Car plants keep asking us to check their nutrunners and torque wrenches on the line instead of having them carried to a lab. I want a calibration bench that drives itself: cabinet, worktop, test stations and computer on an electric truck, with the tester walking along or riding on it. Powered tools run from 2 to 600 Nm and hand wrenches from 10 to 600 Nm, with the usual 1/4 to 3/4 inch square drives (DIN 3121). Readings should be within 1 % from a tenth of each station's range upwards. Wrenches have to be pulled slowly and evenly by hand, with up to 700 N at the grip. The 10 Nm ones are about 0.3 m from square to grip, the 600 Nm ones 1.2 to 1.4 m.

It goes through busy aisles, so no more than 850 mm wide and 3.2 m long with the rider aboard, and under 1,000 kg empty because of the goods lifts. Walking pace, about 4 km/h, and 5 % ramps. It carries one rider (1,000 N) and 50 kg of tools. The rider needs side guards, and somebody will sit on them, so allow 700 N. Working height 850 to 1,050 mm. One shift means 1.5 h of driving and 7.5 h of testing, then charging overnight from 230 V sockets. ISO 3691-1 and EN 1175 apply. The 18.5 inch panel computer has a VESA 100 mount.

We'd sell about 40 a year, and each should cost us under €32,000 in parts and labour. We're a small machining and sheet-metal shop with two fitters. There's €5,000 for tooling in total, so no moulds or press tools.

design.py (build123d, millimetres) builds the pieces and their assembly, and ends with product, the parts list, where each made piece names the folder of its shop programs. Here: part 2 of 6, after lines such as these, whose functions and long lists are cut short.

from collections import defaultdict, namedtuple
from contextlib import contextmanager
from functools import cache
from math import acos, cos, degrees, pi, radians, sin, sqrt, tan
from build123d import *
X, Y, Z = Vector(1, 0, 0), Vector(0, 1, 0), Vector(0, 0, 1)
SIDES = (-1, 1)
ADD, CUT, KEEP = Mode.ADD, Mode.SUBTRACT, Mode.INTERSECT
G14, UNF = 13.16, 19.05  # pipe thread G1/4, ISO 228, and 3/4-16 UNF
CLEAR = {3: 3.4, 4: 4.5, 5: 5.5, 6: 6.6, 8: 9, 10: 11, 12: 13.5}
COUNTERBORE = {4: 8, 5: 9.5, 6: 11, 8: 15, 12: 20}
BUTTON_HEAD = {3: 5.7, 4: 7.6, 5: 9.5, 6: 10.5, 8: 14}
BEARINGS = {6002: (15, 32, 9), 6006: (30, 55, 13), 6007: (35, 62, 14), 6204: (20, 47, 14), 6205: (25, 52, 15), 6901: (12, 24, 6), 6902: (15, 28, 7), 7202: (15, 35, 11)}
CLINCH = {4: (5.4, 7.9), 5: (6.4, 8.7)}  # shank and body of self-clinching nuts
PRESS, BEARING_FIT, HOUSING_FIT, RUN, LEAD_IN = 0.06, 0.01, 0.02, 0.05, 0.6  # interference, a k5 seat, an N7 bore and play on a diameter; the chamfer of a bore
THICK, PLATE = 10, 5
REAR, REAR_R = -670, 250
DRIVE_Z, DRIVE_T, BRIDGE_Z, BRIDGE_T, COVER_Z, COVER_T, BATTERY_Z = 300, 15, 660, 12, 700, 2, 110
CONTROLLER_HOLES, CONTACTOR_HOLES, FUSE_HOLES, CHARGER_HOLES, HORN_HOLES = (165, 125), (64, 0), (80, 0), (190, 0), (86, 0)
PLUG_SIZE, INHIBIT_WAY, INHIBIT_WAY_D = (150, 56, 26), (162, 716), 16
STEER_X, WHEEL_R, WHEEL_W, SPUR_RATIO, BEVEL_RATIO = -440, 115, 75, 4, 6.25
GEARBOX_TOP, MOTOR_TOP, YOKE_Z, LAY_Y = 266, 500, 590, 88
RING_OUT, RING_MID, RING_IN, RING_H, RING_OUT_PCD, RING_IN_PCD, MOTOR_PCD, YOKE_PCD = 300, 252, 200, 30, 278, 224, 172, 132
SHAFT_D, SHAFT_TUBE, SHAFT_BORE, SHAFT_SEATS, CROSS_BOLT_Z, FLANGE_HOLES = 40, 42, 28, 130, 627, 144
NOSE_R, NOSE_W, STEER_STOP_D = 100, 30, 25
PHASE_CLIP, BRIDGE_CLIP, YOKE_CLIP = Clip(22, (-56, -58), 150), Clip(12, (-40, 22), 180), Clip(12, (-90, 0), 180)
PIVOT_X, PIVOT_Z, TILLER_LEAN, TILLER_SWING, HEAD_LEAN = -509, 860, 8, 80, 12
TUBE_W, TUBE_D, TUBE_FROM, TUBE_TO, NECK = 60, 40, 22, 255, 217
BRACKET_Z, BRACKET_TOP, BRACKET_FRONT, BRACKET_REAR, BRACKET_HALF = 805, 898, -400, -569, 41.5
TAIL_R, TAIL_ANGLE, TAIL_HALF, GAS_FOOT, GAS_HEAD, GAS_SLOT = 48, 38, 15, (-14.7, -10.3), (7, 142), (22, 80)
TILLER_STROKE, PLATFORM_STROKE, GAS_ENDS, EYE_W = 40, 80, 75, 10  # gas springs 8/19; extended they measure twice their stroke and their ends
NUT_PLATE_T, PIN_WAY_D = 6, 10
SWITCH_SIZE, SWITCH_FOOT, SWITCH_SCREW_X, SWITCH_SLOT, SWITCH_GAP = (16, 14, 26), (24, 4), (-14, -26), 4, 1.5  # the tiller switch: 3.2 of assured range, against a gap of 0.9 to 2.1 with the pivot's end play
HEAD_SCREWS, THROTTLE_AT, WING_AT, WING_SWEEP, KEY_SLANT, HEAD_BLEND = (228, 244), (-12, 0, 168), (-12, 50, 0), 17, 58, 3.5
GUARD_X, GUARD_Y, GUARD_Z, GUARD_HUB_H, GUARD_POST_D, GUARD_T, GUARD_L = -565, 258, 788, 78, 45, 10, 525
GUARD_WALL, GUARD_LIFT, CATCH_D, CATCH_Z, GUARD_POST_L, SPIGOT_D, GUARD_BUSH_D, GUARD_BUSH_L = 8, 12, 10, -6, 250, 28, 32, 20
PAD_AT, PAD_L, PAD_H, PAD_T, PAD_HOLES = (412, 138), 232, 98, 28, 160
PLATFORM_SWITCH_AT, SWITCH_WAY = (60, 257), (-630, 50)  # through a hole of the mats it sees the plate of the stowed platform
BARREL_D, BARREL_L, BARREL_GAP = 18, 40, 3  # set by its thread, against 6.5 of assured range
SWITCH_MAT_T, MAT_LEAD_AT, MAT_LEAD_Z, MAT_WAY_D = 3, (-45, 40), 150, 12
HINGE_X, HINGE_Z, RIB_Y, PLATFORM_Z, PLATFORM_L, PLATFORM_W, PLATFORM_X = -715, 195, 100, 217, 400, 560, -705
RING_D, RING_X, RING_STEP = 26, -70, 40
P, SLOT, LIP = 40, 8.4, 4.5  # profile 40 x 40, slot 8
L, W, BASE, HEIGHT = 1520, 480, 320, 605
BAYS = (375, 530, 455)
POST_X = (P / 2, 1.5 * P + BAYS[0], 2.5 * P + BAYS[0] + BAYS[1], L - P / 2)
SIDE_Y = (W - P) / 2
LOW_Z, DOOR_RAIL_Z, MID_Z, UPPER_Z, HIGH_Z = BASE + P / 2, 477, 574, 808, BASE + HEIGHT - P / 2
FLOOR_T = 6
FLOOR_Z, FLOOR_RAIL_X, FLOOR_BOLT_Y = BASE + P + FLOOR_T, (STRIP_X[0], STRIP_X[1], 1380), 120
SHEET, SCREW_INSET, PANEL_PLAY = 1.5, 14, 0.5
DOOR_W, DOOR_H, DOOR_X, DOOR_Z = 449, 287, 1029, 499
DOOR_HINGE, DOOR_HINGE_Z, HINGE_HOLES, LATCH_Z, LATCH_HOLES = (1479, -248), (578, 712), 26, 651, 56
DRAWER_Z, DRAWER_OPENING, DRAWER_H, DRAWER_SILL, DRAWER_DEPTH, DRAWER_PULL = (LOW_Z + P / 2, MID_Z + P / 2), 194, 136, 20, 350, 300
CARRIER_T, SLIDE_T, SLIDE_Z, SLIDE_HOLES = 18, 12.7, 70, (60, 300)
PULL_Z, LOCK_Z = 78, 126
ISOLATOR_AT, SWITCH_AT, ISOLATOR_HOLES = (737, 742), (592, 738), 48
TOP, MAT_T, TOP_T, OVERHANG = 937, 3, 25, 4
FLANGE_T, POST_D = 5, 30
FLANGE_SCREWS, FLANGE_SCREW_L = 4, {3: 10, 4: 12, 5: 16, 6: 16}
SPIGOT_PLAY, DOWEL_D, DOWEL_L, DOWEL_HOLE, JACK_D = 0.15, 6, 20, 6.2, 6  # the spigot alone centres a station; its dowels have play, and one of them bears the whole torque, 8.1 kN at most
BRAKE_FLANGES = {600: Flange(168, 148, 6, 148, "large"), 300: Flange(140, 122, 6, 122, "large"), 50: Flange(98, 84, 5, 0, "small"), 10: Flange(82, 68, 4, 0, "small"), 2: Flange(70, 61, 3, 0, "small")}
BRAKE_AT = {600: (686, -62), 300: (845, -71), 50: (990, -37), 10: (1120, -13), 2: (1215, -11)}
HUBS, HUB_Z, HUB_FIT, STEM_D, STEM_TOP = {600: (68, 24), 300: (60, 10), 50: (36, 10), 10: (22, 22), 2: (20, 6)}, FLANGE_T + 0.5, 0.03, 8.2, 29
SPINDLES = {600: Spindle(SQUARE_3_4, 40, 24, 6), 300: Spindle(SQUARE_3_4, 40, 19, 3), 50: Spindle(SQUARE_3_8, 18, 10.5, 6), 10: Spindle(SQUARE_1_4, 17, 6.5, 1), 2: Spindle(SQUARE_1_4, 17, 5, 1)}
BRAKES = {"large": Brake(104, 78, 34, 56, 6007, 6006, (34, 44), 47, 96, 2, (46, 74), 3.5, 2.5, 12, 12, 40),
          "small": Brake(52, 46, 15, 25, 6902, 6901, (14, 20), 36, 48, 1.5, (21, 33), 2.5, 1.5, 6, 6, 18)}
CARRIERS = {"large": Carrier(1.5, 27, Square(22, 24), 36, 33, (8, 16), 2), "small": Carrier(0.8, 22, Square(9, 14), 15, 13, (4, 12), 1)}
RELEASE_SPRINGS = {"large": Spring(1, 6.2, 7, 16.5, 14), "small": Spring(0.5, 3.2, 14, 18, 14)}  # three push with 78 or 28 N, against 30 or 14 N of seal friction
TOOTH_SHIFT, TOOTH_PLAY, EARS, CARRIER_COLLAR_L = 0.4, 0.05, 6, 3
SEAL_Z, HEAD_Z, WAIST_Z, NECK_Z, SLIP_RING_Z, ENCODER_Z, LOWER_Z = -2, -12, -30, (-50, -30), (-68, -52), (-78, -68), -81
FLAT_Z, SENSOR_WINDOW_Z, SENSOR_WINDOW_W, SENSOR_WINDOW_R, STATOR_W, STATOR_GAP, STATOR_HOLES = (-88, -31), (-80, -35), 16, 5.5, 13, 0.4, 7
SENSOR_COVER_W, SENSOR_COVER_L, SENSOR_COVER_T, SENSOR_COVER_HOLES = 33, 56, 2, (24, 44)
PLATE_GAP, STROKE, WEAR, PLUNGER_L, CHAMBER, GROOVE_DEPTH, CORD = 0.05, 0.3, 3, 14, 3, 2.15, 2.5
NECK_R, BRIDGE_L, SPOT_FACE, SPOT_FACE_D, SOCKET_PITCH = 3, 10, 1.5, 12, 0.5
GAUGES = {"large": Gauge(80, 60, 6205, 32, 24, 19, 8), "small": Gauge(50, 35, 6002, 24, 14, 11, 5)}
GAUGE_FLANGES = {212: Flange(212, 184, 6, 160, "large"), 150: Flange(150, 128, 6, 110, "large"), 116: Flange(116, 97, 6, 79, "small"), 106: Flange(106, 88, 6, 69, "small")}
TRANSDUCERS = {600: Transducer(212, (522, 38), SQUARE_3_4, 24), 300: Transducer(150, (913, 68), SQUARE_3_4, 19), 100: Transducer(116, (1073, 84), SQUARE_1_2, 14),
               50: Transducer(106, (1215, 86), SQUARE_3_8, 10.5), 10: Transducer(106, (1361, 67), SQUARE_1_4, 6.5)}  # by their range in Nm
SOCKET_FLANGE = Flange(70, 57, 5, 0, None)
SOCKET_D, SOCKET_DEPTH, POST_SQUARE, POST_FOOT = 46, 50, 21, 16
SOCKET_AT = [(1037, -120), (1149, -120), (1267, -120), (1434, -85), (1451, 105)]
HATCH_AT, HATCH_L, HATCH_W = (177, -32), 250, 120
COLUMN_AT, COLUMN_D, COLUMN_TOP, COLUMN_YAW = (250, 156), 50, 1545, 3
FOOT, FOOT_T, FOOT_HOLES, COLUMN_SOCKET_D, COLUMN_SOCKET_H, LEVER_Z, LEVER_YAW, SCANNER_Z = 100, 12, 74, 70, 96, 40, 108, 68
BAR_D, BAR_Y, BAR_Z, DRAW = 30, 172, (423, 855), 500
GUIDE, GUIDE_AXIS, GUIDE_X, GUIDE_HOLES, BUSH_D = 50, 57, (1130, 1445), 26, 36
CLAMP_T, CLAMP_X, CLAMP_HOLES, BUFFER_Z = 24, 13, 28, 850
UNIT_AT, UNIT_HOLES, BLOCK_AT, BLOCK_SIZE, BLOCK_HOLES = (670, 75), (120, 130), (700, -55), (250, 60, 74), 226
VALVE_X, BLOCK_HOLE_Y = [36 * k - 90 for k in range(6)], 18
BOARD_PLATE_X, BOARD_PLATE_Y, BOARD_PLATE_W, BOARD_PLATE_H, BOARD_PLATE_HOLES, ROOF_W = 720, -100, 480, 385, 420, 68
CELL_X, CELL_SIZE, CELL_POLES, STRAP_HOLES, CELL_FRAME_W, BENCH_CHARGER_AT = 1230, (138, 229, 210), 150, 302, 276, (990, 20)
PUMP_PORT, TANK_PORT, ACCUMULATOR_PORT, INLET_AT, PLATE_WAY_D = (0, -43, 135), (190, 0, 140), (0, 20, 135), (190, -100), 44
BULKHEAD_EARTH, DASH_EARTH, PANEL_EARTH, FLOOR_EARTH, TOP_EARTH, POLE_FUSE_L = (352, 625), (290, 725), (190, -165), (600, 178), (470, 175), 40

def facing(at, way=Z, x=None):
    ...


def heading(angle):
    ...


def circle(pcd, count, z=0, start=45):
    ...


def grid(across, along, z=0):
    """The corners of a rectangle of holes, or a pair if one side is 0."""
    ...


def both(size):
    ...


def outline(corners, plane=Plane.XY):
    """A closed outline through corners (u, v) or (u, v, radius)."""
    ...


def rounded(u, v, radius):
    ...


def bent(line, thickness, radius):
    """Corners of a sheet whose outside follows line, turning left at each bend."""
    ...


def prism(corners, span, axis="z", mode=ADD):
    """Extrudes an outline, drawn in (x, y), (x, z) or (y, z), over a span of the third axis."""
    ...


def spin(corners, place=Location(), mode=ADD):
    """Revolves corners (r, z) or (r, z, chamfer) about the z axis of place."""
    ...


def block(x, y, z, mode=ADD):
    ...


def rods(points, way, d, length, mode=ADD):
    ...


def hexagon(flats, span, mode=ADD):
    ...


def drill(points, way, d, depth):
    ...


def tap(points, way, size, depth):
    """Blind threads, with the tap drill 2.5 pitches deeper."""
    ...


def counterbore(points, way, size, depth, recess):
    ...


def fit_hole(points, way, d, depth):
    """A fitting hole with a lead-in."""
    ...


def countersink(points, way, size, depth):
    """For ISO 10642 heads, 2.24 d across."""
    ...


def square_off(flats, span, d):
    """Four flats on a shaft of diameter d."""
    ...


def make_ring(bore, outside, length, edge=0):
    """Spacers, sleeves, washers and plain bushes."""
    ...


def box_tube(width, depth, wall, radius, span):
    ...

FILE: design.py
@cache
def make_motor_brake():
    with BuildPart() as part:
        spin([(14, 0), (55, 0), (55, 45, 2), (14, 45), (14, 18), (38, 18), (38, 7.9), (14, 7.9)])
        drill(circle(90, 3, start=0), Z, CLEAR[5], 45)
    return part.part


# ======== Steering and tiller
@cache
def make_yoke_plate():
    with BuildPart() as part:
        rods([(0, 0, 0)], Z, 156, BRIDGE_T)
        prism(rounded((-NOSE_R, 0), both(NOSE_W), 3), (0, BRIDGE_T))
        drill([(0, 0, 0)], Z, SHAFT_BORE, BRIDGE_T)
        drill(circle(YOKE_PCD, 4), Z, CLEAR[8], BRIDGE_T)
        drill([YOKE_CLIP.screw], Z, 6, BRIDGE_T)
    return part.part


YOKE_TOP, SHAFT_TOP = YOKE_Z + BRIDGE_T, BRACKET_Z - BRIDGE_T


@cache
def make_yoke_hub():
    with BuildPart() as part:
        spin([(SHAFT_D / 2 + 0.1, 0), (28, 0), (28, 50, 1), (SHAFT_D / 2 + 0.1, 50, 1)])
        drill([(0, -28, CROSS_BOLT_Z - YOKE_TOP)], Y, 8.2, 56)
    return part.part


@cache
def make_steering_shaft():  # turned to h7 for bearing and yoke, and masked there
    seat, length = SHAFT_D / 2 - 0.01, SHAFT_TOP - YOKE_TOP
    with BuildPart() as part:
        spin([(SHAFT_BORE / 2, 0), (seat, 0, 1), (seat, SHAFT_SEATS), (SHAFT_TUBE / 2, SHAFT_SEATS + 2), (SHAFT_TUBE / 2, length), (SHAFT_BORE / 2, length)])
        drill([(0, -SHAFT_D / 2, CROSS_BOLT_Z - YOKE_TOP)], Y, 8.2, SHAFT_D)
    return part.part


@cache
def make_flange_bearing():  # UCFL208
    with BuildPart() as part:
        prism([(-18, -88, 16), (18, -88, 16), (52, 0, 50), (18, 88, 16), (-18, 88, 16), (-52, 0, 50)], (0, 15))
        rods([(0, 0, 0)], Z, 96, 36)
        drill([(0, 0, 0)], Z, 53.1, 36)
        drill([(0, 0, 11.9)], Z, 66.1, 18.2)
        drill(grid(0, FLANGE_HOLES), Z, 16, 15)
    return part.part


@cache
def make_bearing_insert():
    with BuildPart() as part:
        spin([(SHAFT_D / 2, 0, 0.5), (26.5, 0), (26.5, 10), (33, 10), (33, 28), (26.5, 28), (26.5, 49.2), (SHAFT_D / 2, 49.2, 0.5)])
    return part.part


def on_tiller(x, s, swing=0):
    """The truck's (x, z) of a point x in front of the tiller's axis and s along it."""
    a = radians(TILLER_LEAN + swing)
    return PIVOT_X + x * cos(a) - s * sin(a), PIVOT_Z + x * sin(a) + s * cos(a)


TILLER_STOP = on_tiller(-TUBE_D / 2 - 6, 45, TILLER_SWING)
ANCHOR_H = round(on_tiller(*GAS_FOOT)[1] - BRACKET_Z, 1)
CAP_REAR = PIVOT_X + TUBE_D / 2 / cos(radians(TILLER_LEAN)) - (BRACKET_TOP - PIVOT_Z) * tan(radians(TILLER_LEAN))
CHEEK_FRONT, GAS_SPACER = BRACKET_FRONT - 45, (TUBE_W - EYE_W) / 2 - 3.3
TILLER_SWITCH_AT = Vector(PIVOT_X, TUBE_W / 2 - SWITCH_GAP - SWITCH_SIZE[1] / 2, BRACKET_Z)  # from under the pivot it sees the side of a lug's tail, from 15 to 45 degrees only
SWITCH_SCREWS = [X * x for x in SWITCH_SCREW_X]


@cache
def make_bracket_base():
    with BuildPart() as part:
        prism(rounded((BRACKET_REAR, BRACKET_FRONT + 4), both(2 * BRACKET_HALF + 8), 10), (0, BRIDGE_T))
        drill([(STEER_X, 0, 0)], Z, SHAFT_BORE, BRIDGE_T)
        drill([TILLER_SWITCH_AT - Z * BRACKET_Z + p for p in SWITCH_SCREWS], Z, 4, BRIDGE_T)
    return part.part


@cache
def make_tiller_cheek():
    with BuildPart() as part:
        prism([(CHEEK_FRONT, BRACKET_Z), (CHEEK_FRONT, BRACKET_TOP), (PIVOT_X - 12, BRACKET_TOP, 20), (BRACKET_REAR, TILLER_STOP[1] + 10, 12), (BRACKET_REAR, BRACKET_Z)], (0, PLATE))
        for at, d in (((PIVOT_X, PIVOT_Z), 16), (TILLER_STOP, 12)):
            drill([at], Z, d, PLATE)
        drill([(on_tiller(*GAS_FOOT)[0], BRACKET_Z + ANCHOR_H)], Z, PIN_WAY_D, PLATE)  # the gas spring's foot pin is pressed in and driven out through here
    return part.part


@cache
def make_bracket_front():
    with BuildPart() as part:
        prism(bent([(CHEEK_FRONT, -BRACKET_HALF), (BRACKET_FRONT, -BRACKET_HALF), (BRACKET_FRONT, BRACKET_HALF), (CHEEK_FRONT, BRACKET_HALF)], PLATE, PLATE), (BRACKET_Z, BRACKET_TOP))
    return part.part


@cache
def make_bracket_cap():
    half = BRACKET_HALF - 1
    with BuildPart() as part:
        prism([(CAP_REAR, -half), (BRACKET_FRONT - 1, -half, 9), (BRACKET_FRONT - 1, half, 9), (CAP_REAR, half)], (0, PLATE))
    return part.part


@cache
def make_tiller_tube():
    with BuildPart() as part:
        box_tube(TUBE_D, TUBE_W, 3, 6, (TUBE_FROM, TUBE_TO))
        drill([(-TUBE_D / 2, 0, s) for s in HEAD_SCREWS], X, CLEAR[6], 3)
        drill([(GAS_HEAD[0], -TUBE_W / 2, GAS_HEAD[1])], Y, 8, TUBE_W)  # pin and slot for the gas spring
        prism(rounded(both(GAS_SLOT[0]), (0, GAS_SLOT[1]), 10), (-TUBE_D / 2, 0), "x", CUT)
    return part.part


@cache
def make_nut_plate():
    with BuildPart() as part:
        prism(rounded((HEAD_SCREWS[0] - 11, TUBE_TO), both(22), 2), (0, NUT_PLATE_T))
        drill([(s, 0, 0) for s in HEAD_SCREWS], Z, 6, NUT_PLATE_T)
    return part.part


@cache
def make_tiller_lug():
    """Its tail, is a vane with radial edges, 19 wide where it passes the switch."""
    first, second = (heading(270 - TAIL_ANGLE + s * TAIL_HALF) for s in SIDES)
    root, tip = 22, TAIL_R / cos(radians(TAIL_HALF))
    tail = [(way.X * r, way.Y * r, 3) for way, r in ((first, root), (first, tip), (second, tip), (second, root))]
    with BuildPart() as part:
        prism([(14, 55, 5), (-14, 55, 5), (-18, 5), *tail, (10, -18, 10), (18, -8, 10), (18, 15)], (0, PLATE))
        drill([(0, 0, 0)], Z, 20, PLATE)
    return part.part


@cache
def make_tiller_bush():
    with BuildPart() as part:
        spin([(8.02, 0), (10.02, 0), (10.02, PLATE), (13, PLATE), (13, PLATE + 0.9), (8.02, PLATE + 0.9)])
    return part.part


PIN_GRIP = 2 * BRACKET_HALF + 0.4  # the nut pulls against the pin's shoulder, not against the cheeks


@cache
def make_tiller_pin():
    with BuildPart() as part:
        spin([(0, -4), (12, -4, 1), (12, 0), (7.98, 0), (7.98, PIN_GRIP, 0.2), (4.8, PIN_GRIP), (4.8, PIN_GRIP + 3), (6, PIN_GRIP + 3), (6, PIN_GRIP + 21, 1.1), (0, PIN_GRIP + 21)])
    return part.part


def gas_eye():
    rods([(0, -EYE_W / 2, 0)], Y, 16, EYE_W)
    drill([(0, -EYE_W / 2, 0)], Y, 8.1, EYE_W)


@cache
def make_gas_tube(stroke):  # origin on its eye
    with BuildPart() as part:
        spin([(0, 5), (4.5, 5), (4.5, 15), (9.5, 15, 1), (9.5, stroke + 50, 1), (4.05, stroke + 50), (4.05, 20), (0, 20)])
        gas_eye()
    return part.part


@cache
def make_gas_rod(stroke):  # origin on its eye
    with BuildPart() as part:
        rods([(0, 0, -5)], -Z, 8, stroke + GAS_ENDS - 25)
        gas_eye()
    return part.part


@cache
def make_spring_anchor():  # origin on its pin
    with BuildPart() as part:
        prism([(-15, -ANCHOR_H), (15, -ANCHOR_H), (7.5, 9, 8), (-7.5, 9, 8)], (0, PLATE))
        drill([(0, 0, 0)], Z, 8, PLATE)
    return part.part


@cache
def make_tiller_switch():
    """It looks along +y; the slots in its foot set the gap."""
    (length, width, height), (foot, foot_t) = SWITCH_SIZE, SWITCH_FOOT
    with BuildPart() as part:
        prism(rounded(both(length), both(width), 1), (0, height))
        block((-length / 2 - foot, 0), both(width), (0, foot_t))
        with BuildSketch(), Locations(*SWITCH_SCREWS):
            SlotCenterToCenter(SWITCH_SLOT, CLEAR[4], rotation=90)
        extrude(amount=foot_t, mode=CUT)
    return part.part


# The tiller head is bought. Its origin is at the neck, x out of its face, z toward the belly pad.
def wing_place():
    """The far wing and its loop are drawn flat, in x = 0, and swept back."""
    return Pos(*WING_AT) * Rot(0, 0, WING_SWEEP) * Pos(0, -WING_AT[1], 0)


def key_place(k, side=1):
    at = wing_place() * facing((12, 64 + 24 * k, 88 - 11 * k), X, (0, cos(radians(KEY_SLANT)), sin(radians(KEY_SLANT))))
    return facing(*[Vector(v.X, side * v.Y, v.Z) for v in (at.position, Plane(at).z_dir, Plane(at).x_dir)])


@cache
def head_body():
    with BuildPart() as part:
        prism([(-38, -6, 4), (29, -6, 6), (33, 135, 160), (12, 230, 14), (-46, 220, 14), (-50, 120, 60)], both(90), "y")
        prism([(-44, -10), (44, -10), (44, 30, 200), (37, 130, 200), (34, 240), (-34, 240), (-37, 130, 200), (-44, 30, 200)], (-60, 50), "x", KEEP)
        fillet([e for e in part.edges() if abs((e % 0.5).Y) < 0.5 and not (e.center().Z < 10 or abs(e.center().Y) < 20)], HEAD_BLEND)
    return part.part


@cache
def make_head_face():
    with BuildPart() as wing:
        with BuildSketch(Plane.YZ.offset(-2)):
            add(outline([(20, 24), (138, 34, 12), (162, 64, 8), (72, 112, 50), (20, 150)]))
        with BuildSketch(Plane.YZ.offset(12)):
            add(outline([(20, 36), (130, 44, 10), (146, 63, 6), (68, 106, 40), (20, 134)]))
        loft()
    body = head_body()
    with BuildPart() as part:
        add(wing_place() * wing.part)
        for k in (1, 2):  # blank keys
            extrude(outline(rounded(both(32), both(16), 4)).moved(key_place(k)), -1, mode=CUT)
        mirror(about=Plane.XZ)
        add(body)
        with Locations(Rot(0, HEAD_LEAN, 0)):
            block(both(TUBE_D + 0.2), both(TUBE_W + 0.2), (-30, TUBE_TO - NECK), CUT)
            drill([(-TUBE_D / 2, 0, s - NECK) for s in HEAD_SCREWS], -X, CLEAR[6], 40)
            drill([(-TUBE_D / 2 - 6, 0, s - NECK) for s in HEAD_SCREWS], -X, COUNTERBORE[6], 40)
        drill([Vector(THROTTLE_AT) - Y * 50], Y, 8.2, 100)
    return part.part


@cache
def make_head_grip():
    face, body, z = make_head_face(), head_body(), THROTTLE_AT[2]
    with BuildPart() as loop:
        with BuildLine(Plane.YZ):
            Spline((60, z), (130, 163), (170, 144), (180, 112), (158, 64), (114, 33), (30, 26), tangents=((1, 0), (-1, 0)))
        with BuildSketch(Plane((0, 60, z), z_dir=Y)):
            Circle(16)
        sweep()
        prism([(30, 26), (128, 42), (150, 66), (66, 108, 40), (30, 138)], (-18, -2), "x")
    with BuildPart() as part:
        add(wing_place() * loop.part)
        block((-60, 60), (0, 66), (z - 32, z + 32), CUT)
        mirror(about=Plane.XZ)
        block((-58, -20), both(100), (62, 100))
        add(face, mode=CUT)
        add(body, mode=CUT)
    return part.part


@cache
def make_throttle():
    with BuildPart() as part:
        rods([(0, -50, 0)], Y, 8, 100)
        for s in SIDES:
            spin([(0, 38), (31, 38), (30, 52), (19, 65.8), (0, 65.8)], facing((0, 0, 0), Y * s))
            prism([(s * 40, 18), (s * 60, 18), (s * 64, 30, 5), (s * 84, 31, 3), (s * 83, 41, 4), (s * 44, 42, 8)], (2, 26), "x")
    return part.part


@cache
def make_belly_pad():
    body = head_body()
    with BuildPart() as part:
        prism([(-58, 185), (-44, 185), (-34, 214), (2, 220), (0, 243, 8), (-58, 236, 22)], both(80), "y")
        prism([(-37, 180), (37, 180), (37, 234, 8), (0, 246, 90), (-37, 234, 8)], (-70, 30), "x", KEEP)
        add(body, mode=CUT)
    return part.part


@cache
def make_horn_pad():
    body = head_body()
    with BuildPart() as part:
        prism([(-33, 127, 6), (33, 127, 6), (30, 168, 6), (-30, 168, 6)], (10, 50), "x")
        prism([(10, 120), (34.5, 120), (33, 146, 100), (26, 180), (10, 180)], both(80), "y", KEEP)
        add(body, mode=CUT)
    return part.part


@cache
def make_head_key():
    with BuildPart() as part:
        prism(rounded(both(32), both(16), 4), (0, 5))
    return part.part


# ======== Guard arms and platform
PLATFORM_EYES = Vector(HINGE_X - 133, 0, PLATFORM_Z - ANCHOR_H), Vector(REAR - ANCHOR_H, 0, HINGE_Z - 100)  # of its gas spring, which lifts with 21 Nm against 25 of weight
GUARD_FOOT, LUG_Y, DISC_SPRING_H = -GUARD_POST_L - GUARD_LIFT, RIB_Y + THICK + 1, 1.9
PLATE_HOLES, SWITCH_MAT_HOLES = (MAT_WAY_D, (MAT_LEAD_AT,)), (RING_D, ((RING_X, PLATFORM_SWITCH_AT[0]),))
RING_MAT_HOLES = RING_D, tuple((RING_X - RING_STEP * i, RING_STEP * (j - 5.5)) for i in range(8) for j in range(12))
BARREL_X = HINGE_X + PLATFORM_Z + PLATE - HINGE_Z + BARREL_GAP


@cache
def make_guard_post():
    """It reaches down through the bridge, so that its two bushes stand too far apart for the arm to cock"""
    with BuildPart() as part:
        rods([(0, 0, 0)], Z, GUARD_POST_D, GUARD_POST_L)
        drill([(0, 0, 0)], Z, GUARD_POST_D - 2 * GUARD_WALL, GUARD_POST_L)
        drill([(0, 0, 0)], Z, GUARD_BUSH_D, GUARD_BUSH_L)
        drill([(0, 0, GUARD_POST_L)], -Z, GUARD_BUSH_D, GUARD_LIFT + GUARD_BUSH_L)
        block(both(2 * GUARD_POST_D), both(CATCH_D + 0.4), (GUARD_POST_L - GUARD_LIFT + 0.5, GUARD_POST_L), CUT)  # for the catch pin
    return part.part


@cache
def make_guard_hub():
    """z = 0 stands on the post."""
    with BuildPart() as part:
        spin([(SPIGOT_D / 2 + 0.05, 0, 0.5), (20, 0), (20, GUARD_HUB_H, 1), (SPIGOT_D / 2 + 0.05, GUARD_HUB_H)])
    return part.part


@cache
def make_guard_spigot():
    """Welded to the hub's top. Its catch pin lies across the arm, where the bending stress is least, and drops into the post's slot
    with the arm folded or beside the rider; the arm is lifted to swing."""
    with BuildPart() as part:
        rods([(0, 0, GUARD_FOOT)], Z, SPIGOT_D, GUARD_HUB_H - GUARD_FOOT)
        tap([(0, 0, GUARD_FOOT)], Z, 8, 16)
        drill([(0, SPIGOT_D / 2, CATCH_Z)], -Y, CATCH_D, SPIGOT_D)
    return part.part


@cache
def make_guard_plate():
    with BuildPart() as part:
        prism([(20, 2), (50, 2, 40), (205, 88, 260), (GUARD_L, 88, 16), (GUARD_L, 187, 16), (225, 187, 330), (42, 72, 25), (20, 72)], (0, GUARD_T))
        drill([Vector(*PAD_AT) + p for p in grid(PAD_HOLES, 0)], Z, CLEAR[6], GUARD_T)
    return part.part


@cache
def make_guard_pad():
    with BuildPart() as part:
        prism(rounded(both(PAD_L), both(PAD_H), 16), (0, PAD_T))
        fillet(part.edges().group_by(Axis.Z)[-1], 10)
        drill(grid(PAD_HOLES, 0), Z, 6, 14)
    return part.part


@cache
def make_platform_lug():
    with BuildPart() as part:
        prism([(REAR - HINGE_X, -40), (REAR - HINGE_X, 22), (-22, 22, 20), (-22, -22, 20)], (0, THICK))
        drill([(0, 0, 0)], Z, 12.2, THICK)
    return part.part


@cache
def make_platform_rib():
    top, heel, tip = PLATFORM_Z - HINGE_Z, REAR - HINGE_X, PLATFORM_X - PLATFORM_L + 30 - HINGE_X
    with BuildPart() as part:
        prism([(10, top), (tip, top), (tip, 5), (0, -50), (heel, -50), (heel, -30), (22, 0)], (0, THICK))
        drill([(0, 0, 0)], Z, 12.4, THICK)
    return part.part


@cache
def make_platform(thickness, holes):
    """holes: their diameter and their places."""
    with BuildPart() as part:
        prism([(0, -PLATFORM_W / 2, 15), (0, PLATFORM_W / 2, 15), (-PLATFORM_L, PLATFORM_W / 2, 70), (-PLATFORM_L, -PLATFORM_W / 2, 70)], (0, thickness))
        for s in SIDES:
            block((-38, 0), [s * LUG_Y + v for v in both(THICK + 4)], (0, thickness), CUT)
        drill(holes[1], Z, holes[0], thickness)
    return part.part


@cache
def make_platform_switch():  # z = 0 is its sensing face
    with BuildPart() as part:
        spin([(0, -BARREL_L), (BARREL_D / 2, -BARREL_L, 0.5), (BARREL_D / 2, 0, 0.5), (0, 0)])
    return part.part


# ======== Cabinet
STRIP_DEPTH, CORE = 2.5, 6.8
SLOT_HALF = [(20, 4.8), (20 - STRIP_DEPTH, 5.3), (20 - STRIP_DEPTH, SLOT / 2), (20 - LIP, SLOT / 2), (20 - LIP, 10), (12.5, 10), (7.7, 5.2)]
PROFILE_FACE = [(20, -18.5), *[(x, -y) for x, y in SLOT_HALF], *SLOT_HALF[::-1], (20, 18.5)]

PROFILE = [p for turn in (lambda x, y: (x, y), lambda x, y: (-y, x), lambda x, y: (-x, -y), lambda x, y: (y, -x)) for p in (turn(*q) for q in PROFILE_FACE)]
PROFILE_VOIDS = grid(30, 30)
STRIP = [(19.95, -4.8), (19.95, 4.8), (20 - STRIP_DEPTH, 5.3), (20 - STRIP_DEPTH, -5.3)]
LONG, CROSS, MIDDLE = L - 2 * P, W - 2 * P, HEIGHT - 2 * P


def mitres(length):
    """Cuts both ends at 45 degrees; the long side is -y."""
    prism([(-P / 2, 0), (-P / 2, length), (P / 2, length - P), (P / 2, P)], both(2 * P), "x", KEEP)


@cache
def make_profile(length, tapped=(20, 20), along_x=(), along_y=(), hole=7, mitred=False):
    """Slot profile along z. The cross holes let a key reach the joining screws."""
    with BuildPart() as part:
        prism(PROFILE, (0, length))
        drill([(0, 0, 0)], Z, CORE, length)
        drill(PROFILE_VOIDS, Z, 5.5, length)
        for z, way, depth in zip((0, length), (Z, -Z), tapped):
            if depth:
                drill([(0, 0, z)], way, 8, depth)
        for way, spots in ((X, along_x), (Y, along_y)):
            if spots:
                drill([Z * z - way * P / 2 for z in spots], way, hole, P)
        if mitred:
            mitres(length)
    return part.part


def make_corner_post():
    return make_profile(HEIGHT, (0, 16), tuple(z - BASE for z in (LOW_Z, DOOR_RAIL_Z, MID_Z, UPPER_Z, HIGH_Z)), tuple(z - BASE for z in (LOW_Z, MID_Z, HIGH_Z)))


def make_middle_post():
    return make_profile(MIDDLE, along_x=tuple(z - BASE - P for z in (DOOR_RAIL_Z, MID_Z, UPPER_Z)))


def make_long_rail():
    return make_profile(LONG, along_x=tuple(x - P for x in POST_X[1:3]), along_y=tuple(x - P for x in FLOOR_RAIL_X))


def make_floor_rail():
    return make_profile(CROSS, along_x=tuple(CROSS / 2 + s * FLOOR_BOLT_Y for s in SIDES), hole=8.2)


def make_door_profile(length):
    return make_profile(length, (0, 0), mitred=True)


@cache
def make_slot_strip(length, holes=(), mitred=False):
    """Drawn where it lies in the +x slot of its profile."""
    with BuildPart() as part:
        prism(STRIP, (0, length))
        if holes:
            drill([(P / 2, 0, z) for z in holes], -X, 6.4, 3)
        if mitred:
            mitres(length)
    return part.part


HINGE_SCREW_Z = [z + s * HINGE_HOLES / 2 for z in DOOR_HINGE_Z for s in SIDES]
LATCH_SCREW_Z = [LATCH_Z + s * LATCH_HOLES / 2 for s in SIDES]
CLAMP_SCREW_Y = [s * BAR_Y + t * CLAMP_HOLES / 2 for s in SIDES for t in SIDES]


@cache
def make_panel_block():
    """A snap-in block. Origin under its screw on the panel's back, y away from its profile."""
    with BuildPart() as part:
        block(both(22), (-SCREW_INSET, 9), (-28, 0))
        block(both(22), (-SCREW_INSET - LIP, -SCREW_INSET), (SHEET - P / 2 - SLOT / 2, SHEET - P / 2 + SLOT / 2))
        drill([(0, 0, 0)], -Z, 5, 14)
    return part.part


@cache
def make_hammer_nut():
    """Origin on the profile's face, x along the slot."""
    with BuildPart() as part:
        rods([(0, 0, -LIP)], -Z, 14.6, 5)
        block(both(8), both(20), (-12, 0), KEEP)
        drill([(0, 0, 0)], -Z, 6, 12)
    return part.part


@cache
def make_corner_connector():
    """Origin at the door frame's inside corner, the opening toward +x and +y."""
    near, far = -LIP, -LIP - 5
    with BuildPart() as part:
        prism([(near, near), (near, 25), (far, 25), (far, far), (25, far), (25, near)], both(14))
    return part.part


def rim(width, height, across, up):
    """Screws of a panel, from its middle: where each is, and the way to its profile."""
    return [(Vector(u, s * (height / 2 - SCREW_INSET)), Y * s) for u in across for s in SIDES] + [(Vector(s * (width / 2 - SCREW_INSET), v), X * s) for v in up for s in SIDES]


STRIP_H, KICK_H = HIGH_Z - UPPER_Z - P, DOOR_RAIL_Z - LOW_Z - P
END_UPPER_H, END_LOWER_H = HIGH_Z - MID_Z - P, MID_Z - LOW_Z - P
PANELS = {  # the opening's width and height, screws along top and bottom, screws up the sides
    "Drawer bay panel": (BAYS[0], STRIP_H, (-160, 0, 160), ()),
    "Switch panel": (BAYS[1], MIDDLE, (-238, 0, 238), (-205, 0, 205)),
    "Door bay panel": (BAYS[2], STRIP_H, (-200, 0, 200), ()),
    "Kick panel": (BAYS[2], KICK_H, (-200, 0, 200), ()),
    "Door panel": (DOOR_W - 2 * P, DOOR_H - 2 * P, (-157, 0, 157), (-52, 52)),
    "Upper end panel": (CROSS, END_UPPER_H, (-130, 0, 130), (-82,)),
    "Lower end panel": (CROSS, END_LOWER_H, (-172, 0, 172), (45,)),
    "Truck end panel": (CROSS, MIDDLE, (-150, 150), ()),
    "Rear drawer panel": (BAYS[0], MIDDLE, (-160, 160), ()),
    "Rear middle panel": (BAYS[1], MIDDLE, (-238, 238), (0,)),
    "Rear door panel": (BAYS[2], MIDDLE, (-200, 200), ()),
}
BAY_X = [(a + b) / 2 for a, b in zip(POST_X, POST_X[1:])]
MIDDLE_Z = BASE + HEIGHT / 2


@cache
def make_panel(name):
    width, height, across, up = PANELS[name]
    with BuildPart() as part:
        prism(rounded(both(width - PANEL_PLAY), both(height - PANEL_PLAY), 1), (0, SHEET))
        drill([p for p, way in rim(*PANELS[name])], Z, CLEAR[5], SHEET)
        if name == "Switch panel":
            isolator, switch = (Vector(x - BAY_X[1], z - MIDDLE_Z) for x, z in (ISOLATOR_AT, SWITCH_AT))
            drill([isolator, switch], Z, 22.4, SHEET)
            drill([isolator + p for p in grid(0, ISOLATOR_HOLES)], Z, CLEAR[4], SHEET)
        if name in ("Upper end panel", "Lower end panel"):
            rise = BAR_Z[1] - (MID_Z + HIGH_Z) / 2 if name == "Upper end panel" else BAR_Z[0] - (LOW_Z + MID_Z) / 2
            drill([(s * BAR_Y, rise, 0) for s in SIDES], Z, BAR_D + 4, SHEET)
        if name == "Truck end panel":
            drill([(-INHIBIT_WAY[0], INHIBIT_WAY[1] - MIDDLE_Z, 0)], Z, INHIBIT_WAY_D, SHEET)
        if name == "Rear middle panel":
            with BuildSketch():
                with Locations((0, 150), (0, -120)), GridLocations(110, 20, 3, 4):
                    SlotOverall(90, 6)
            extrude(amount=SHEET, mode=CUT)
            drill([(*INLET_AT, 0)], Z, 22.4, SHEET)
            drill([(*PANEL_EARTH, 0)], Z, CLINCH[5][0], SHEET)
    return part.part


@cache
def make_floor_plate():
    with BuildPart() as part:
        prism(rounded((P + 3, L - P - 3), both(CROSS - 4), 5), (0, FLOOR_T))
        drill([(x, s * FLOOR_BOLT_Y, 0) for x in FLOOR_RAIL_X for s in SIDES], Z, CLEAR[8], FLOOR_T)
        drill([Vector(x, s * BAR_Y) + p for x in GUIDE_X for s in SIDES for p in grid(GUIDE_HOLES, 0)], Z, CLEAR[8], FLOOR_T)
        drill([p for spots in FLOOR_SCREWS.values() for p in spots], Z, 6, FLOOR_T)
        drill([(*FLOOR_EARTH, 0)], Z, 5, FLOOR_T)
    return part.part


BLOCK_SCREWS = [p + Y * BLOCK_HOLE_Y for p in grid(BLOCK_HOLES, 0)]
FLOOR_SCREWS = {
    "unit": [Vector(*UNIT_AT) + p for p in grid(*UNIT_HOLES)],
    "block": [Vector(*BLOCK_AT) + p for p in BLOCK_SCREWS],
    "plate": [Vector(BOARD_PLATE_X, BOARD_PLATE_Y - 20) + p for p in grid(BOARD_PLATE_HOLES, 0)],
    "strap": [Vector(CELL_X, 0) + p for p in grid(STRAP_HOLES, 0)],
    "charger": [Vector(*BENCH_CHARGER_AT) + p for p in grid(0, CHARGER_HOLES[0])],
}


@cache
def make_door_hinge(on_door):
    """Origin on the pin; the profile's face is y = 8."""
    side = -1 if on_door else 1
    with BuildPart() as part:
        block((side * 7.3, side * 31), (2, 8), both(48))
        for span in [both(19.6)] if on_door else [(-24, -10), (10, 24)]:
            rods([(0, 0, span[0])], Z, 14, span[1] - span[0])
            block((0, side * 8), (0, 7), span)
        rods([(0, 0, -24)], Z, 6.1 if on_door else 6, 48, CUT if on_door else ADD)
        drill([(side * 21, 2, s * HINGE_HOLES / 2) for s in SIDES], Y, CLEAR[6], 6)
    return part.part


@cache
def make_hinge_cap():
    """It clips over the screws of a leaf; z = 0 lies on the leaf."""
    with BuildPart() as part:
        block(both(20), both(48), (0, 5))
        fillet(part.edges().group_by(Axis.Z)[-1], 1.5)
        drill(grid(0, HINGE_HOLES), Z, BUTTON_HEAD[6] - 0.04, 3.8)
    return part.part


@cache
def make_latch(on_door):
    """A locking ball latch. Origin on the screws' line, on the profile's face."""
    x = (-25, 22) if on_door else (-15, 18.8)
    with BuildPart() as part:
        prism([(x[0], 0), (x[0], -20, 2 if on_door else 9), (x[1], -20, 9 if on_door else 2), (x[1], 0)], both(82))
        counterbore([(0, -20, s * LATCH_HOLES / 2) for s in SIDES], Y, 6, 20, 14)
        if on_door:
            rods([(-13, -20, -8)], -Y, 17, 2)
    return part.part


@cache
def make_nameplate():
    with BuildPart() as part:
        prism(rounded(both(72), both(35), 2), (0, 1))
    return part.part


# ======== Drawers; origin at the middle of the opening's sill, on the cabinet's face
WINDOW_W = BAYS[0] - 2 * CARRIER_T
TRAY_HALF = WINDOW_W / 2 - SLIDE_T
CARRIER_REBATE = SHEET + PANEL_PLAY / 2  # takes a flange of the surround


@cache
def make_drawer_surround():
    half = (BAYS[0] - PANEL_PLAY) / 2
    with BuildPart() as part:
        prism(bent([(-half, 36), (-half, 0), (half, 0), (half, 36)], SHEET, SHEET), (0.5, DRAWER_OPENING - 0.5))
        prism(rounded(both(WINDOW_W), (DRAWER_SILL, DRAWER_SILL + DRAWER_H), 2), (0, SHEET), "y", CUT)
        drill([(-half, P / 2, SLIDE_Z)], X, CLEAR[6], 2 * half)
    return part.part


@cache
def make_slide_carrier():
    """Lies between a near and a far post; x = 0 is their face."""
    with BuildPart() as part:
        block((0, CARRIER_T), (8, W - 8), both(40))
        block((0, CARRIER_REBATE), (8, 38), both(40), CUT)
        counterbore([(CARRIER_T, y, 0) for y in (P / 2, W - P / 2)], -X, 6, CARRIER_T, 8)
        counterbore([(0, y, 0) for y in SLIDE_HOLES], X, 4, CARRIER_T, 9)
    return part.part


@cache
def make_drawer_slide(moving):
    with BuildPart() as part:
        if moving:
            block((4.2, SLIDE_T), (4, DRAWER_DEPTH), both(23.8))
            drill([(SLIDE_T, y + 20, 0) for y in SLIDE_HOLES], -X, 4, SLIDE_T)
        else:
            block((0, 10), (8, DRAWER_DEPTH + 6), both(35))
            block((4, 10), (8, DRAWER_DEPTH + 0.1), both(24), CUT)
            drill([(0, y, 0) for y in SLIDE_HOLES], X, 4, 4)
        drill([(0, P / 2, 0)], X, COUNTERBORE[6], SLIDE_T)
    return part.part


@cache
def make_drawer_front():
    with BuildPart() as part:
        prism(rounded(both(WINDOW_W - 3), (DRAWER_SILL + 1.5, DRAWER_SILL + DRAWER_H - 1.5), 2), (0, SHEET))
        prism(rounded(both(104), (PULL_Z - 20, PULL_Z + 20), 2), (0, SHEET), mode=CUT)
        drill([(0, LOCK_Z, 0)], Z, 19.3, SHEET)
    return part.part


TRAY_SPAN = (DRAWER_SILL + 5, DRAWER_SILL + 110)


@cache
def make_drawer_tray():
    low, high = TRAY_SPAN
    with BuildPart() as part:
        prism(bent([(-TRAY_HALF, high), (-TRAY_HALF, low), (TRAY_HALF, low), (TRAY_HALF, high)], SHEET, SHEET), (SHEET, DRAWER_DEPTH), "y")
        drill([(-TRAY_HALF, y + 20, SLIDE_Z) for y in SLIDE_HOLES], X, CLEAR[4], 2 * TRAY_HALF)
    return part.part


@cache
def make_drawer_back():
    with BuildPart() as part:
        prism(rounded(both(2 * TRAY_HALF), TRAY_SPAN, 3), (0, SHEET))
    return part.part


@cache
def make_drawer_pull():  # its clips are left out
    with BuildPart() as part:
        prism(rounded(both(114), both(50), 4), (0, 2.5))
        prism(rounded(both(104), both(40), 2), (-20, 0))
        prism([(-16, 3), (-16, -17), (17, -17), (17, -4), (4, 0), (4, 3)], both(96), "x", CUT)
    return part.part


@cache
def make_cam_lock():
    with BuildPart() as part:
        spin([(4.05, -14), (9.5, -14), (9.5, 0), (11.5, 0), (11.5, 4, 1.5), (4.05, 4)])
    return part.part


@cache
def make_lock_cam():
    """Plug and cam; the cam stands up behind the surround."""
    with BuildPart() as part:
        rods([(0, 0, -16.1)], Z, 8, 20.1)
        prism([(-8, -14.1), (17, -14.1), (24, -1.7), (40, -1.7), (40, -3.7), (25.2, -3.7), (18.2, -16.1), (-8, -16.1)], both(16), "x")
        block(both(1.5), both(6), (0, 4), CUT)
    return part.part


@cache
def make_isolator(piece):
    with BuildPart() as part:
        if piece == "body":
            prism(rounded(both(50), both(60), 4), (-62 - SHEET, -SHEET))
            drill(grid(0, ISOLATOR_HOLES, -SHEET), -Z, 4, 14)
            drill([(0, 0, -SHEET)], -Z, 8.1, 20)
        elif piece == "plate":
            prism(rounded(both(64), both(64), 5), (0, 8))
            counterbore(grid(0, ISOLATOR_HOLES, 8), -Z, 4, 8, 4.5)
            drill([(0, 0, 0)], Z, 8.1, 8)
        else:
            spin([(0, -20), (4, -20), (4, 8.1), (22, 8.1), (19, 20), (0, 22)])
            prism([(-36, 18), (20, 18), (16, 42, 6), (-38, 46, 4)], both(13), "y")
            prism(rounded((-28, -4), (31, 38), 3), both(13), "y", CUT)  # for padlocks
            drill([(20, 0, 24)], -X, 6, 6)
    return part.part


@cache
def make_legend_plate():
    with BuildPart() as part:
        prism(rounded(both(32), (-16, 34), 3), (0, 2))
        drill([(0, 0, 0)], Z, 22.4, 2)
    return part.part


# ======== Worktop
STATIONS = [(BRAKE_FLANGES[n], BRAKES[BRAKE_FLANGES[n].size].body, at) for n, at in BRAKE_AT.items()] + [(GAUGE_FLANGES[t.flange], GAUGES[GAUGE_FLANGES[t.flange].size].body, t.at) for t in TRANSDUCERS.values()] + [(SOCKET_FLANGE, SOCKET_D, at) for at in SOCKET_AT]
CORNERS = [Vector(x, s * SIDE_Y) for x in (POST_X[0], POST_X[3]) for s in SIDES]
TOP_EDGE = TOP - BASE - HEIGHT
FOOT_SCREWS = grid(FOOT_HOLES, FOOT_HOLES)


def dowel_spots(flange, z=0):
    """Two, between the screws; the small flanges do without."""
    return grid(flange.dowel_pcd, 0, z) if flange.dowel_pcd else []


def jack_spots(flange, z=0):
    """Two threads, across the dowels, in which screws push a station out. Set screws keep them clean."""
    return grid(0, flange.dowel_pcd, z) if flange.dowel_pcd else []


TOP_DOWELS = [Vector(*at) + p for flange, body, at in STATIONS for p in dowel_spots(flange)]


def worktop_plan():
    return rounded((-OVERHANG, L + OVERHANG), both(W + 2 * OVERHANG), 4)


def hatch_opening(play):
    return rounded([HATCH_AT[0] + u for u in both(HATCH_L - 20 + play)], [HATCH_AT[1] + v for v in both(HATCH_W - 20 + play)], 9)


@cache
def make_top_plate():
    """z = 0 is its top face; its thick middle, sits inside the frame."""
    with BuildPart() as part:
        prism(worktop_plan(), (-TOP_EDGE, 0))
        prism(rounded((P + 0.5, L - P - 0.5), both(CROSS - 1), 4), (-TOP_T, -TOP_EDGE))
        prism(hatch_opening(0.4), (-TOP_T, 0), mode=CUT)
        for flange, body, at in STATIONS:
            fit_hole([(*at, 0)], -Z, body, TOP_T)
            tap([Vector(*at) + p for p in circle(flange.pcd, FLANGE_SCREWS)], -Z, flange.screw, FLANGE_SCREW_L[flange.screw] - FLANGE_T + 2)
        drill(TOP_DOWELS, -Z, DOWEL_D, DOWEL_L - FLANGE_T + 0.5)
        drill(TOP_DOWELS, -Z, DOWEL_D - 0.2, DOWEL_L - 2)
        countersink(CORNERS, -Z, 8, TOP_EDGE)
        counterbore([Vector(x, s * BAR_Y) + p for x in GUIDE_X for s in SIDES for p in grid(GUIDE_HOLES, 0)], -Z, 8, TOP_T, 9)
        drill([(*COLUMN_AT, 0)], -Z, 30, TOP_T)
        tap([Vector(*COLUMN_AT) + p for p in FOOT_SCREWS], -Z, 8, 16)
        tap([(*TOP_EARTH, -TOP_T)], Z, 5, 8)
    return part.part


@cache
def make_worktop_mat():
    with BuildPart() as part:
        prism(worktop_plan(), (0, MAT_T))
        prism(hatch_opening(1), (0, MAT_T), mode=CUT)
        prism(rounded([COLUMN_AT[0] + u for u in both(FOOT + 1)], [COLUMN_AT[1] + v for v in both(FOOT + 1)], 10), (0, MAT_T), mode=CUT)
        for flange, body, at in STATIONS:
            drill([(*at, 0)], Z, flange.d + 0.6, MAT_T)
    return part.part


HATCH_PIN = (44, -2.5)


@cache
def make_hatch(piece):  # its clips are left out
    """A flip-lid socket box with a brush strip; z = 0 lies on the mat."""
    half = HATCH_L / 2 - 14
    with BuildPart() as part:
        if piece == "box":
            prism(rounded(both(HATCH_L), both(HATCH_W), 3), (0, 2))
            prism(rounded(both(HATCH_L - 20), both(HATCH_W - 20), 9), (-62, 0))
            block((-half, half), (-44, 48.7), (-60, 2), CUT)
            block((-half, half), (-44, -42), (-60, 0))
            block((-half, 8 - half), (-42, 0), (-60, -0.5))
            rods([(-half, *HATCH_PIN)], X, 3, 2 * half)
        elif piece == "lid":
            block((0.2 - half, half - 0.2), (-20, HATCH_PIN[0]), (-0.5, 2))
            rods([(0.2 - half, *HATCH_PIN)], X, 9, 2 * half - 0.4)
            drill([(-half, *HATCH_PIN)], X, 3.1, 2 * half)
        else:
            block((8 - half, half - 8), (-42, -20.5), (-1, 1.5))
    return part.part


# ======== Brake stations; z = 0 is the flange's seat
def brake_of(rating):
    return BRAKES[BRAKE_FLANGES[rating].size]


def carrier_of(rating):
    return CARRIERS[BRAKE_FLANGES[rating].size]


def brake_levels(rating):
    """Under the lower bearing, the top and the bottom of the pack of plates and discs, and the housing's lower rim."""
    b = brake_of(rating)
    shoulder = LOWER_Z - BEARINGS[b.lower][2]
    low = shoulder - b.depth
    return shoulder, low + b.plate_t + SPINDLES[rating].discs * (b.disc_t + b.plate_t + 2 * PLATE_GAP), low, low - 1


def cylinder_levels(b):
    """From the housing's rim: the thread's shoulder, the cylinder's floor, the plunger's end and the port."""
    floor = -WEAR - b.piston_t
    return 9 * b.pitch + 3, floor, floor - PLUNGER_L, floor - PLUNGER_L - CHAMBER - 12


def ear_spots(b, z=0):
    return circle(b.rings[1], EARS, z, 0)


def spring_spots(b, z=0):
    return circle(b.thread / 2 + b.rings[1] / 2 - b.pitch / 2, 3, z, 180 / EARS)


def flange_holes(f):
    countersink(circle(f.pcd, FLANGE_SCREWS, FLANGE_T), -Z, f.screw, FLANGE_T)
    if f.dowel_pcd:
        drill(dowel_spots(f), Z, DOWEL_HOLE, FLANGE_T)
        drill(jack_spots(f), Z, JACK_D, FLANGE_T)


def socket_hole(waist, z):
    """The sensor socket sits in a waist, so that a station is wired and calibrated first and then drops through the top plate"""
    drill([(0, waist / 2, z)], -Y, SPOT_FACE_D, SPOT_FACE)
    drill([(0, waist / 2, z)], -Y, 8, waist / 2)


def neck(d, span):
    """A waist with round corners."""
    revolve(outline([(d / 2, span[0], NECK_R), (d + 10, span[0]), (d + 10, span[1]), (d / 2, span[1], NECK_R)], Plane.XZ), Axis.Z, mode=CUT)


def drive_socket(square, top):
    """A female square, broached in a hole that takes the chips."""
    drill([(0, 0, top)], -Z, square.flats + 0.2, square.depth + 3)
    prism(rounded(both(square.flats + 0.2), both(square.flats + 0.2), 0.5), (top - square.depth, top), mode=CUT)


def spline_sizes(c):
    """Root and tip diameters."""
    return c.module * (c.teeth + 2 * TOOTH_SHIFT - 2.5), c.module * (c.teeth + 2 * TOOTH_SHIFT + 2)


@cache
def spline(c, play=0):
    """Involute teeth of 20 degrees; a disc's are wider and deeper by its play."""
    angle, pitch = radians(20), c.module * c.teeth / 2
    root, tip = (d / 2 + 3 * play for d in spline_sizes(c))

    def on_flank(tooth, side, r):
        roll = acos(min(pitch * cos(angle) / r, 1))
        half = (pi / 2 + 2 * TOOTH_SHIFT * tan(angle) + play / c.module) / c.teeth + tan(angle) - angle - tan(roll) + roll
        return heading(360 * tooth / c.teeth + side * degrees(half)) * r

    with BuildSketch() as teeth:
        with BuildLine():
            for k in range(c.teeth):
                for s in SIDES:
                    ThreePointArc(*[on_flank(k, s, r) for r in (root, pitch, tip)])
                RadiusArc(on_flank(k, -1, tip), on_flank(k, 1, tip), -tip)
                RadiusArc(on_flank(k, 1, root), on_flank(k + 1, -1, root), -root)
        make_face()
    return teeth.sketch


SENSOR_COVER_Z = FLAT_Z[1] - SENSOR_COVER_L / 2


def cover_seat(b):
    """The sensor cover lies on the housing's flat, against its upper end; x runs along -x, and y up."""
    return facing((0, b.flat, SENSOR_COVER_Z), Y, -X)


def cover_screws(z=0):
    return grid(*SENSOR_COVER_HOLES, z)


def stator_screws(span, z=0):
    return [p + Y * (sum(span) / 2 - SENSOR_COVER_Z) for p in grid(STATOR_HOLES, 0, z)]


def window_outline():
    return rounded(both(SENSOR_WINDOW_W), SENSOR_WINDOW_Z, SENSOR_WINDOW_R)


@cache
def make_brake_housing(rating):
    """The upper bearing locates the spindle, and the lower one floats. Brushes and read head reach in through a window in its waist."""
    f, b = BRAKE_FLANGES[rating], brake_of(rating)
    spring = RELEASE_SPRINGS[f.size]
    shoulder, seat, low, rim = brake_levels(rating)
    collar, step, way = rim + cylinder_levels(b)[0], HEAD_Z - BEARINGS[b.upper][2], b.rings[0] / 2
    r, t, waist_end = (b.body - SPIGOT_PLAY) / 2, b.thread / 2, max(collar, seat) + 8
    upper = (BEARINGS[b.upper][1] + (HOUSING_FIT if f.size == "small" else -HOUSING_FIT)) / 2  # G7 or N7: a small bearing is bonded, since a pinched one would falsify small torques
    lower = (BEARINGS[b.lower][1] + HOUSING_FIT) / 2  # G7
    with BuildPart() as part:
        spin([(upper, FLANGE_T, 0.5), (f.d / 2, FLANGE_T, 0.5), (f.d / 2, 0), (r, 0), (r, WAIST_Z), (b.waist / 2, WAIST_Z), (b.waist / 2, waist_end), (r, waist_end), (r, collar, 0.5),
              (t - b.pitch, collar), (t - b.pitch, collar - 4), (t, collar - 4), (t, rim, b.pitch), (b.rings[1] / 2 + 0.5, rim), (b.rings[1] / 2 + 0.5, seat), (way, seat),
              (way, shoulder - 0.5), (lower, shoulder - 0.5), (lower, LOWER_Z), (b.room / 2, LOWER_Z + 1), (b.room / 2, step), (upper, step)])
        flange_holes(f)
        drill(ear_spots(b, rim), Z, b.ear, seat - rim)
        drill(spring_spots(b, rim), Z, spring.outer + 0.3, spring.fitted - WEAR)
        block(both(b.body), (b.flat, b.body), FLAT_Z, CUT)
        prism(window_outline(), (0, b.flat), "y", CUT)
        tap([(cover_seat(b) * Pos(p)).position for p in cover_screws()], -Y, 3, 5.5)
    return part.part


def spindle_top(rating):
    return HUB_Z + HUBS[rating][1]


def spindle_seats(rating):
    """Ground: for the lower bearing, for the upper one, and for seal and hub."""
    b = brake_of(rating)
    return [BEARINGS[b.lower][0] + BEARING_FIT, BEARINGS[b.upper][0] + BEARING_FIT, SPINDLES[rating].head]


def spindle_end(rating):
    """It stops short of the washer, which so draws the carrier against the lower bearing."""
    return brake_levels(rating)[0] - carrier_of(rating).square.depth + 0.5


@cache
def make_brake_spindle(rating, blank=False):
    """The tool's square goes into a socket level with the hub; the finest brake has a male square on a stem. Each bearing and the slip ring has a shoulder.
    The range strains the neck that the gauges read with 80 to 220 MPa."""
    b, c, s, top, end, square = brake_of(rating), carrier_of(rating), SPINDLES[rating], spindle_top(rating), spindle_end(rating), brake_levels(rating)[0] + 0.5
    lower, upper, head = (d / 2 for d in spindle_seats(rating))
    tail, collar, rotor, middle = (BEARINGS[b.lower][0] - 0.1) / 2, (BEARINGS[b.upper][0] - 0.1) / 2, b.rotor[0] / 2, sum(NECK_Z) / 2
    with BuildPart() as part:
        spin([(0, end), (tail, end, 0.5), (tail, square), (lower, square), (lower, LOWER_Z), (rotor, LOWER_Z), (rotor, SLIP_RING_Z[1]), (collar, SLIP_RING_Z[1]), (collar, middle), (upper, middle),
              (upper, HEAD_Z), (head, HEAD_Z), (head, top, 0.5), (0, top)])
        tap([(0, 0, end)], Z, c.screw[0], c.screw[1])
        if not blank:
            neck(s.neck, NECK_Z)
            square_off(c.square.flats - RUN, (end, square), 2 * tail)
        if rating == 2:
            spin([(0, top), (STEM_D / 2, top), (STEM_D / 2, STEM_TOP, 0.5), (0, STEM_TOP)])
            square_off(s.square.flats - RUN, (STEM_TOP - s.square.depth, STEM_TOP), STEM_D)
        else:
            drive_socket(s.square, top)
    return part.part


@cache
def make_disc_carrier(size, blank=False):
    """Its teeth lie close under the linings' faces, so that the discs slide under torque. z = 0 bears on the lower bearing's inner ring."""
    c, end = CARRIERS[size], 0.5 - BRAKES[size].depth
    bore, tip = c.square.flats / 2, spline_sizes(c)[1] / 2
    with BuildPart() as part:
        spin([(bore, 0), (c.collar / 2, 0), (c.collar / 2, -CARRIER_COLLAR_L), (tip, -CARRIER_COLLAR_L), (tip, end, 0.5), (c.recess / 2, end), (c.recess / 2, -c.square.depth), (bore, -c.square.depth)])
        if not blank:
            block(both(c.square.flats), both(c.square.flats), (-c.square.depth, 0), CUT)
            with BuildSketch(Plane.XY.offset(end)):
                Circle(2 * tip)
                add(spline(c), mode=CUT)
            extrude(amount=-CARRIER_COLLAR_L - end, mode=CUT)
    return part.part


@cache
def make_brake_hub(rating):
    (d, height), head = HUBS[rating], SPINDLES[rating].head
    r = (head - HUB_FIT) / 2
    with BuildPart() as part:
        spin([(r, 0, 0.5), (d / 2, 0, 0.5), (d / 2, height, 1.5 if d > 30 else 0.5), (r, height, 0.5)])
    return part.part


@cache
def make_brake_disc(size):
    """A steel plate of the pack; its ears slide in the housing's flutes."""
    b = BRAKES[size]
    with BuildPart() as part:
        rods([(0, 0, 0)], Z, b.rings[1], b.plate_t)
        rods(ear_spots(b), Z, b.ear - 0.2, b.plate_t)
        drill([(0, 0, 0)], Z, b.rings[0], b.plate_t)
    return part.part


@cache
def make_brake_lining(size):
    """A steel core with sintered facings; it slides on the carrier's teeth."""
    b = BRAKES[size]
    with BuildPart() as part:
        with BuildSketch():
            Circle(b.rings[1] / 2)
            add(spline(CARRIERS[size], TOOTH_PLAY), mode=CUT)
        extrude(amount=b.disc_t)
    return part.part


@cache
def make_brake_piston(size):
    """z = 0 is the housing's rim. The pack takes up 0.6 of the wear travel at most, and no torque reaches the piston."""
    b = BRAKES[size]
    collar, floor, end, port = cylinder_levels(b)
    r, plunger, root, face = b.thread / 2 - b.pitch - 0.5, (b.plunger - 0.06) / 2, b.plunger / 2 - GROOVE_DEPTH, 1 - STROKE
    inner, outer = (d / 2 for d in b.rings)
    with BuildPart() as part:
        spin([(0, end), (plunger, end, 0.8), (plunger, end + 4), (root, end + 4), (root, end + 7.4), (plunger, end + 7.4), (plunger, floor), (r, floor, 0.8), (r, -WEAR, 0.3),
              (outer, -WEAR), (outer, face), (inner, face), (inner, -WEAR), (0, -WEAR)])
    return part.part


def make_coil_spring(spring):
    return make_ring(spring.outer - 2 * spring.wire, spring.outer, spring.fitted)


def bleed_spot(b):
    """The bleed hole opens level with the plunger's end, where the air gathers."""
    return Vector(0, b.plunger / 2 + 9, cylinder_levels(b)[2] - 0.5)


@cache
def make_brake_cylinder(size):
    """z = 0 is the housing's rim."""
    b = BRAKES[size]
    collar, floor, end, port = cylinder_levels(b)
    r, t, bore, boss = b.body / 2 - 0.25, b.thread / 2, b.plunger / 2, bleed_spot(b).Y
    with BuildPart() as part:
        spin([(G14 / 2, port), (boss, port, 1), (boss, floor - 8), (r, floor - 8, 1), (r, collar, 0.5), (t, collar), (t, -1), (t + 0.2, -1), (t + 0.2, -5), (t - b.pitch, -5), (t - b.pitch, floor),
              (bore, floor, 0.8), (bore, end - CHAMBER), (G14 / 2, end - CHAMBER)])
        tap([bleed_spot(b)], -Y, 5, 5)
        drill([bleed_spot(b)], -Y, 2, bleed_spot(b).Y)
    return part.part


@cache
def make_bleed_screw():  # M5; its cone shuts the bleed hole
    with BuildPart() as part:
        spin([(0, -7.6), (0.4, -7.6), (1.9, -6.1), (1.9, -5), (2.5, -5), (2.5, 1), (1.6, 1), (1.6, 5.5), (2.2, 6.5), (1.6, 8), (0, 8)])
        hexagon(7, (1, 4))
    return part.part


@cache
def make_shaft_seal(rating):
    head, outside = SPINDLES[rating].head, BEARINGS[brake_of(rating).upper][1]
    gap, play = (0.15, RUN) if BRAKE_FLANGES[rating].size == "small" else (0, 0)  # a rubbing lip would falsify small torques: there it is a bonded labyrinth ring
    r = (outside - play) / 2
    with BuildPart() as part:
        spin([(head / 2 + gap, 4), (head / 2 + 2, 5.5), (r - 2, 5.5), (r - 2, 0), (r, 0), (r, 7), (head / 2 + 1, 7)])
    return part.part


@cache
def make_sensor_rotor(size, span):
    """The slip ring or the encoder's ring, below the neck."""
    bore, outside = BRAKES[size].rotor
    return make_ring(bore + RUN, outside, span[1] - span[0])


@cache
def make_sensor_stator(size, span):
    """The brush block or the read head, on the sensor cover's inner face. The sprung brushes that bridge the gap are left out"""
    b, middle = BRAKES[size], sum(span) / 2 - SENSOR_COVER_Z
    length = span[1] - span[0] - 1
    with BuildPart() as part:
        block(both(STATOR_W), [middle + v for v in both(length)], (-b.flat, 0))
        block(both(STATOR_W), both(SENSOR_COVER_L), (-b.flat, -b.flat + b.rotor[1] / 4), CUT)
        drill([(0, middle - length / 2, -b.flat)], Y, b.rotor[1] + 2 * STATOR_GAP, length)
        drill(stator_screws(span), -Z, 3, 4.5)
    return part.part


SENSOR_COVER_SOCKET = Vector(0, sum(NECK_Z) / 2 - SENSOR_COVER_Z, SENSOR_COVER_T)

@cache
def make_sensor_cover():
    """It carries socket, brush block and read head, which are wired to each other on the bench."""
    with BuildPart() as part:
        prism(rounded(both(SENSOR_COVER_W), both(SENSOR_COVER_L), 3), (0, SENSOR_COVER_T))
        drill(cover_screws() + stator_screws(SLIP_RING_Z) + stator_screws(ENCODER_Z), Z, CLEAR[3], SENSOR_COVER_T)
        drill([SENSOR_COVER_SOCKET], -Z, 8, SENSOR_COVER_T)
    return part.part


@cache
def make_gauge_bridge(d):
    """Half a bridge: two grids at 45 degrees on one carrier. Every neck has two, 180 degrees apart, so that side force and bending cancel."""
    with BuildPart() as part:
        spin([(d / 2 + 0.02, 0), (d / 2 + 1, 0), (d / 2 + 1, BRIDGE_L), (d / 2 + 0.02, BRIDGE_L)])
        block(both(2 * d), (-d, 0.5), (0, BRIDGE_L), CUT)
    return part.part


@cache
def make_hose_fitting():  # G1/4
    with BuildPart() as part:
        hexagon(19, (0, 8))
        spin([(0, -10), (G14 / 2, -10, 1), (G14 / 2, 0), (6, 0), (6, 24, 1), (0, 24)])
        drill([(0, 0, -10)], Z, 5, 34)
    return part.part
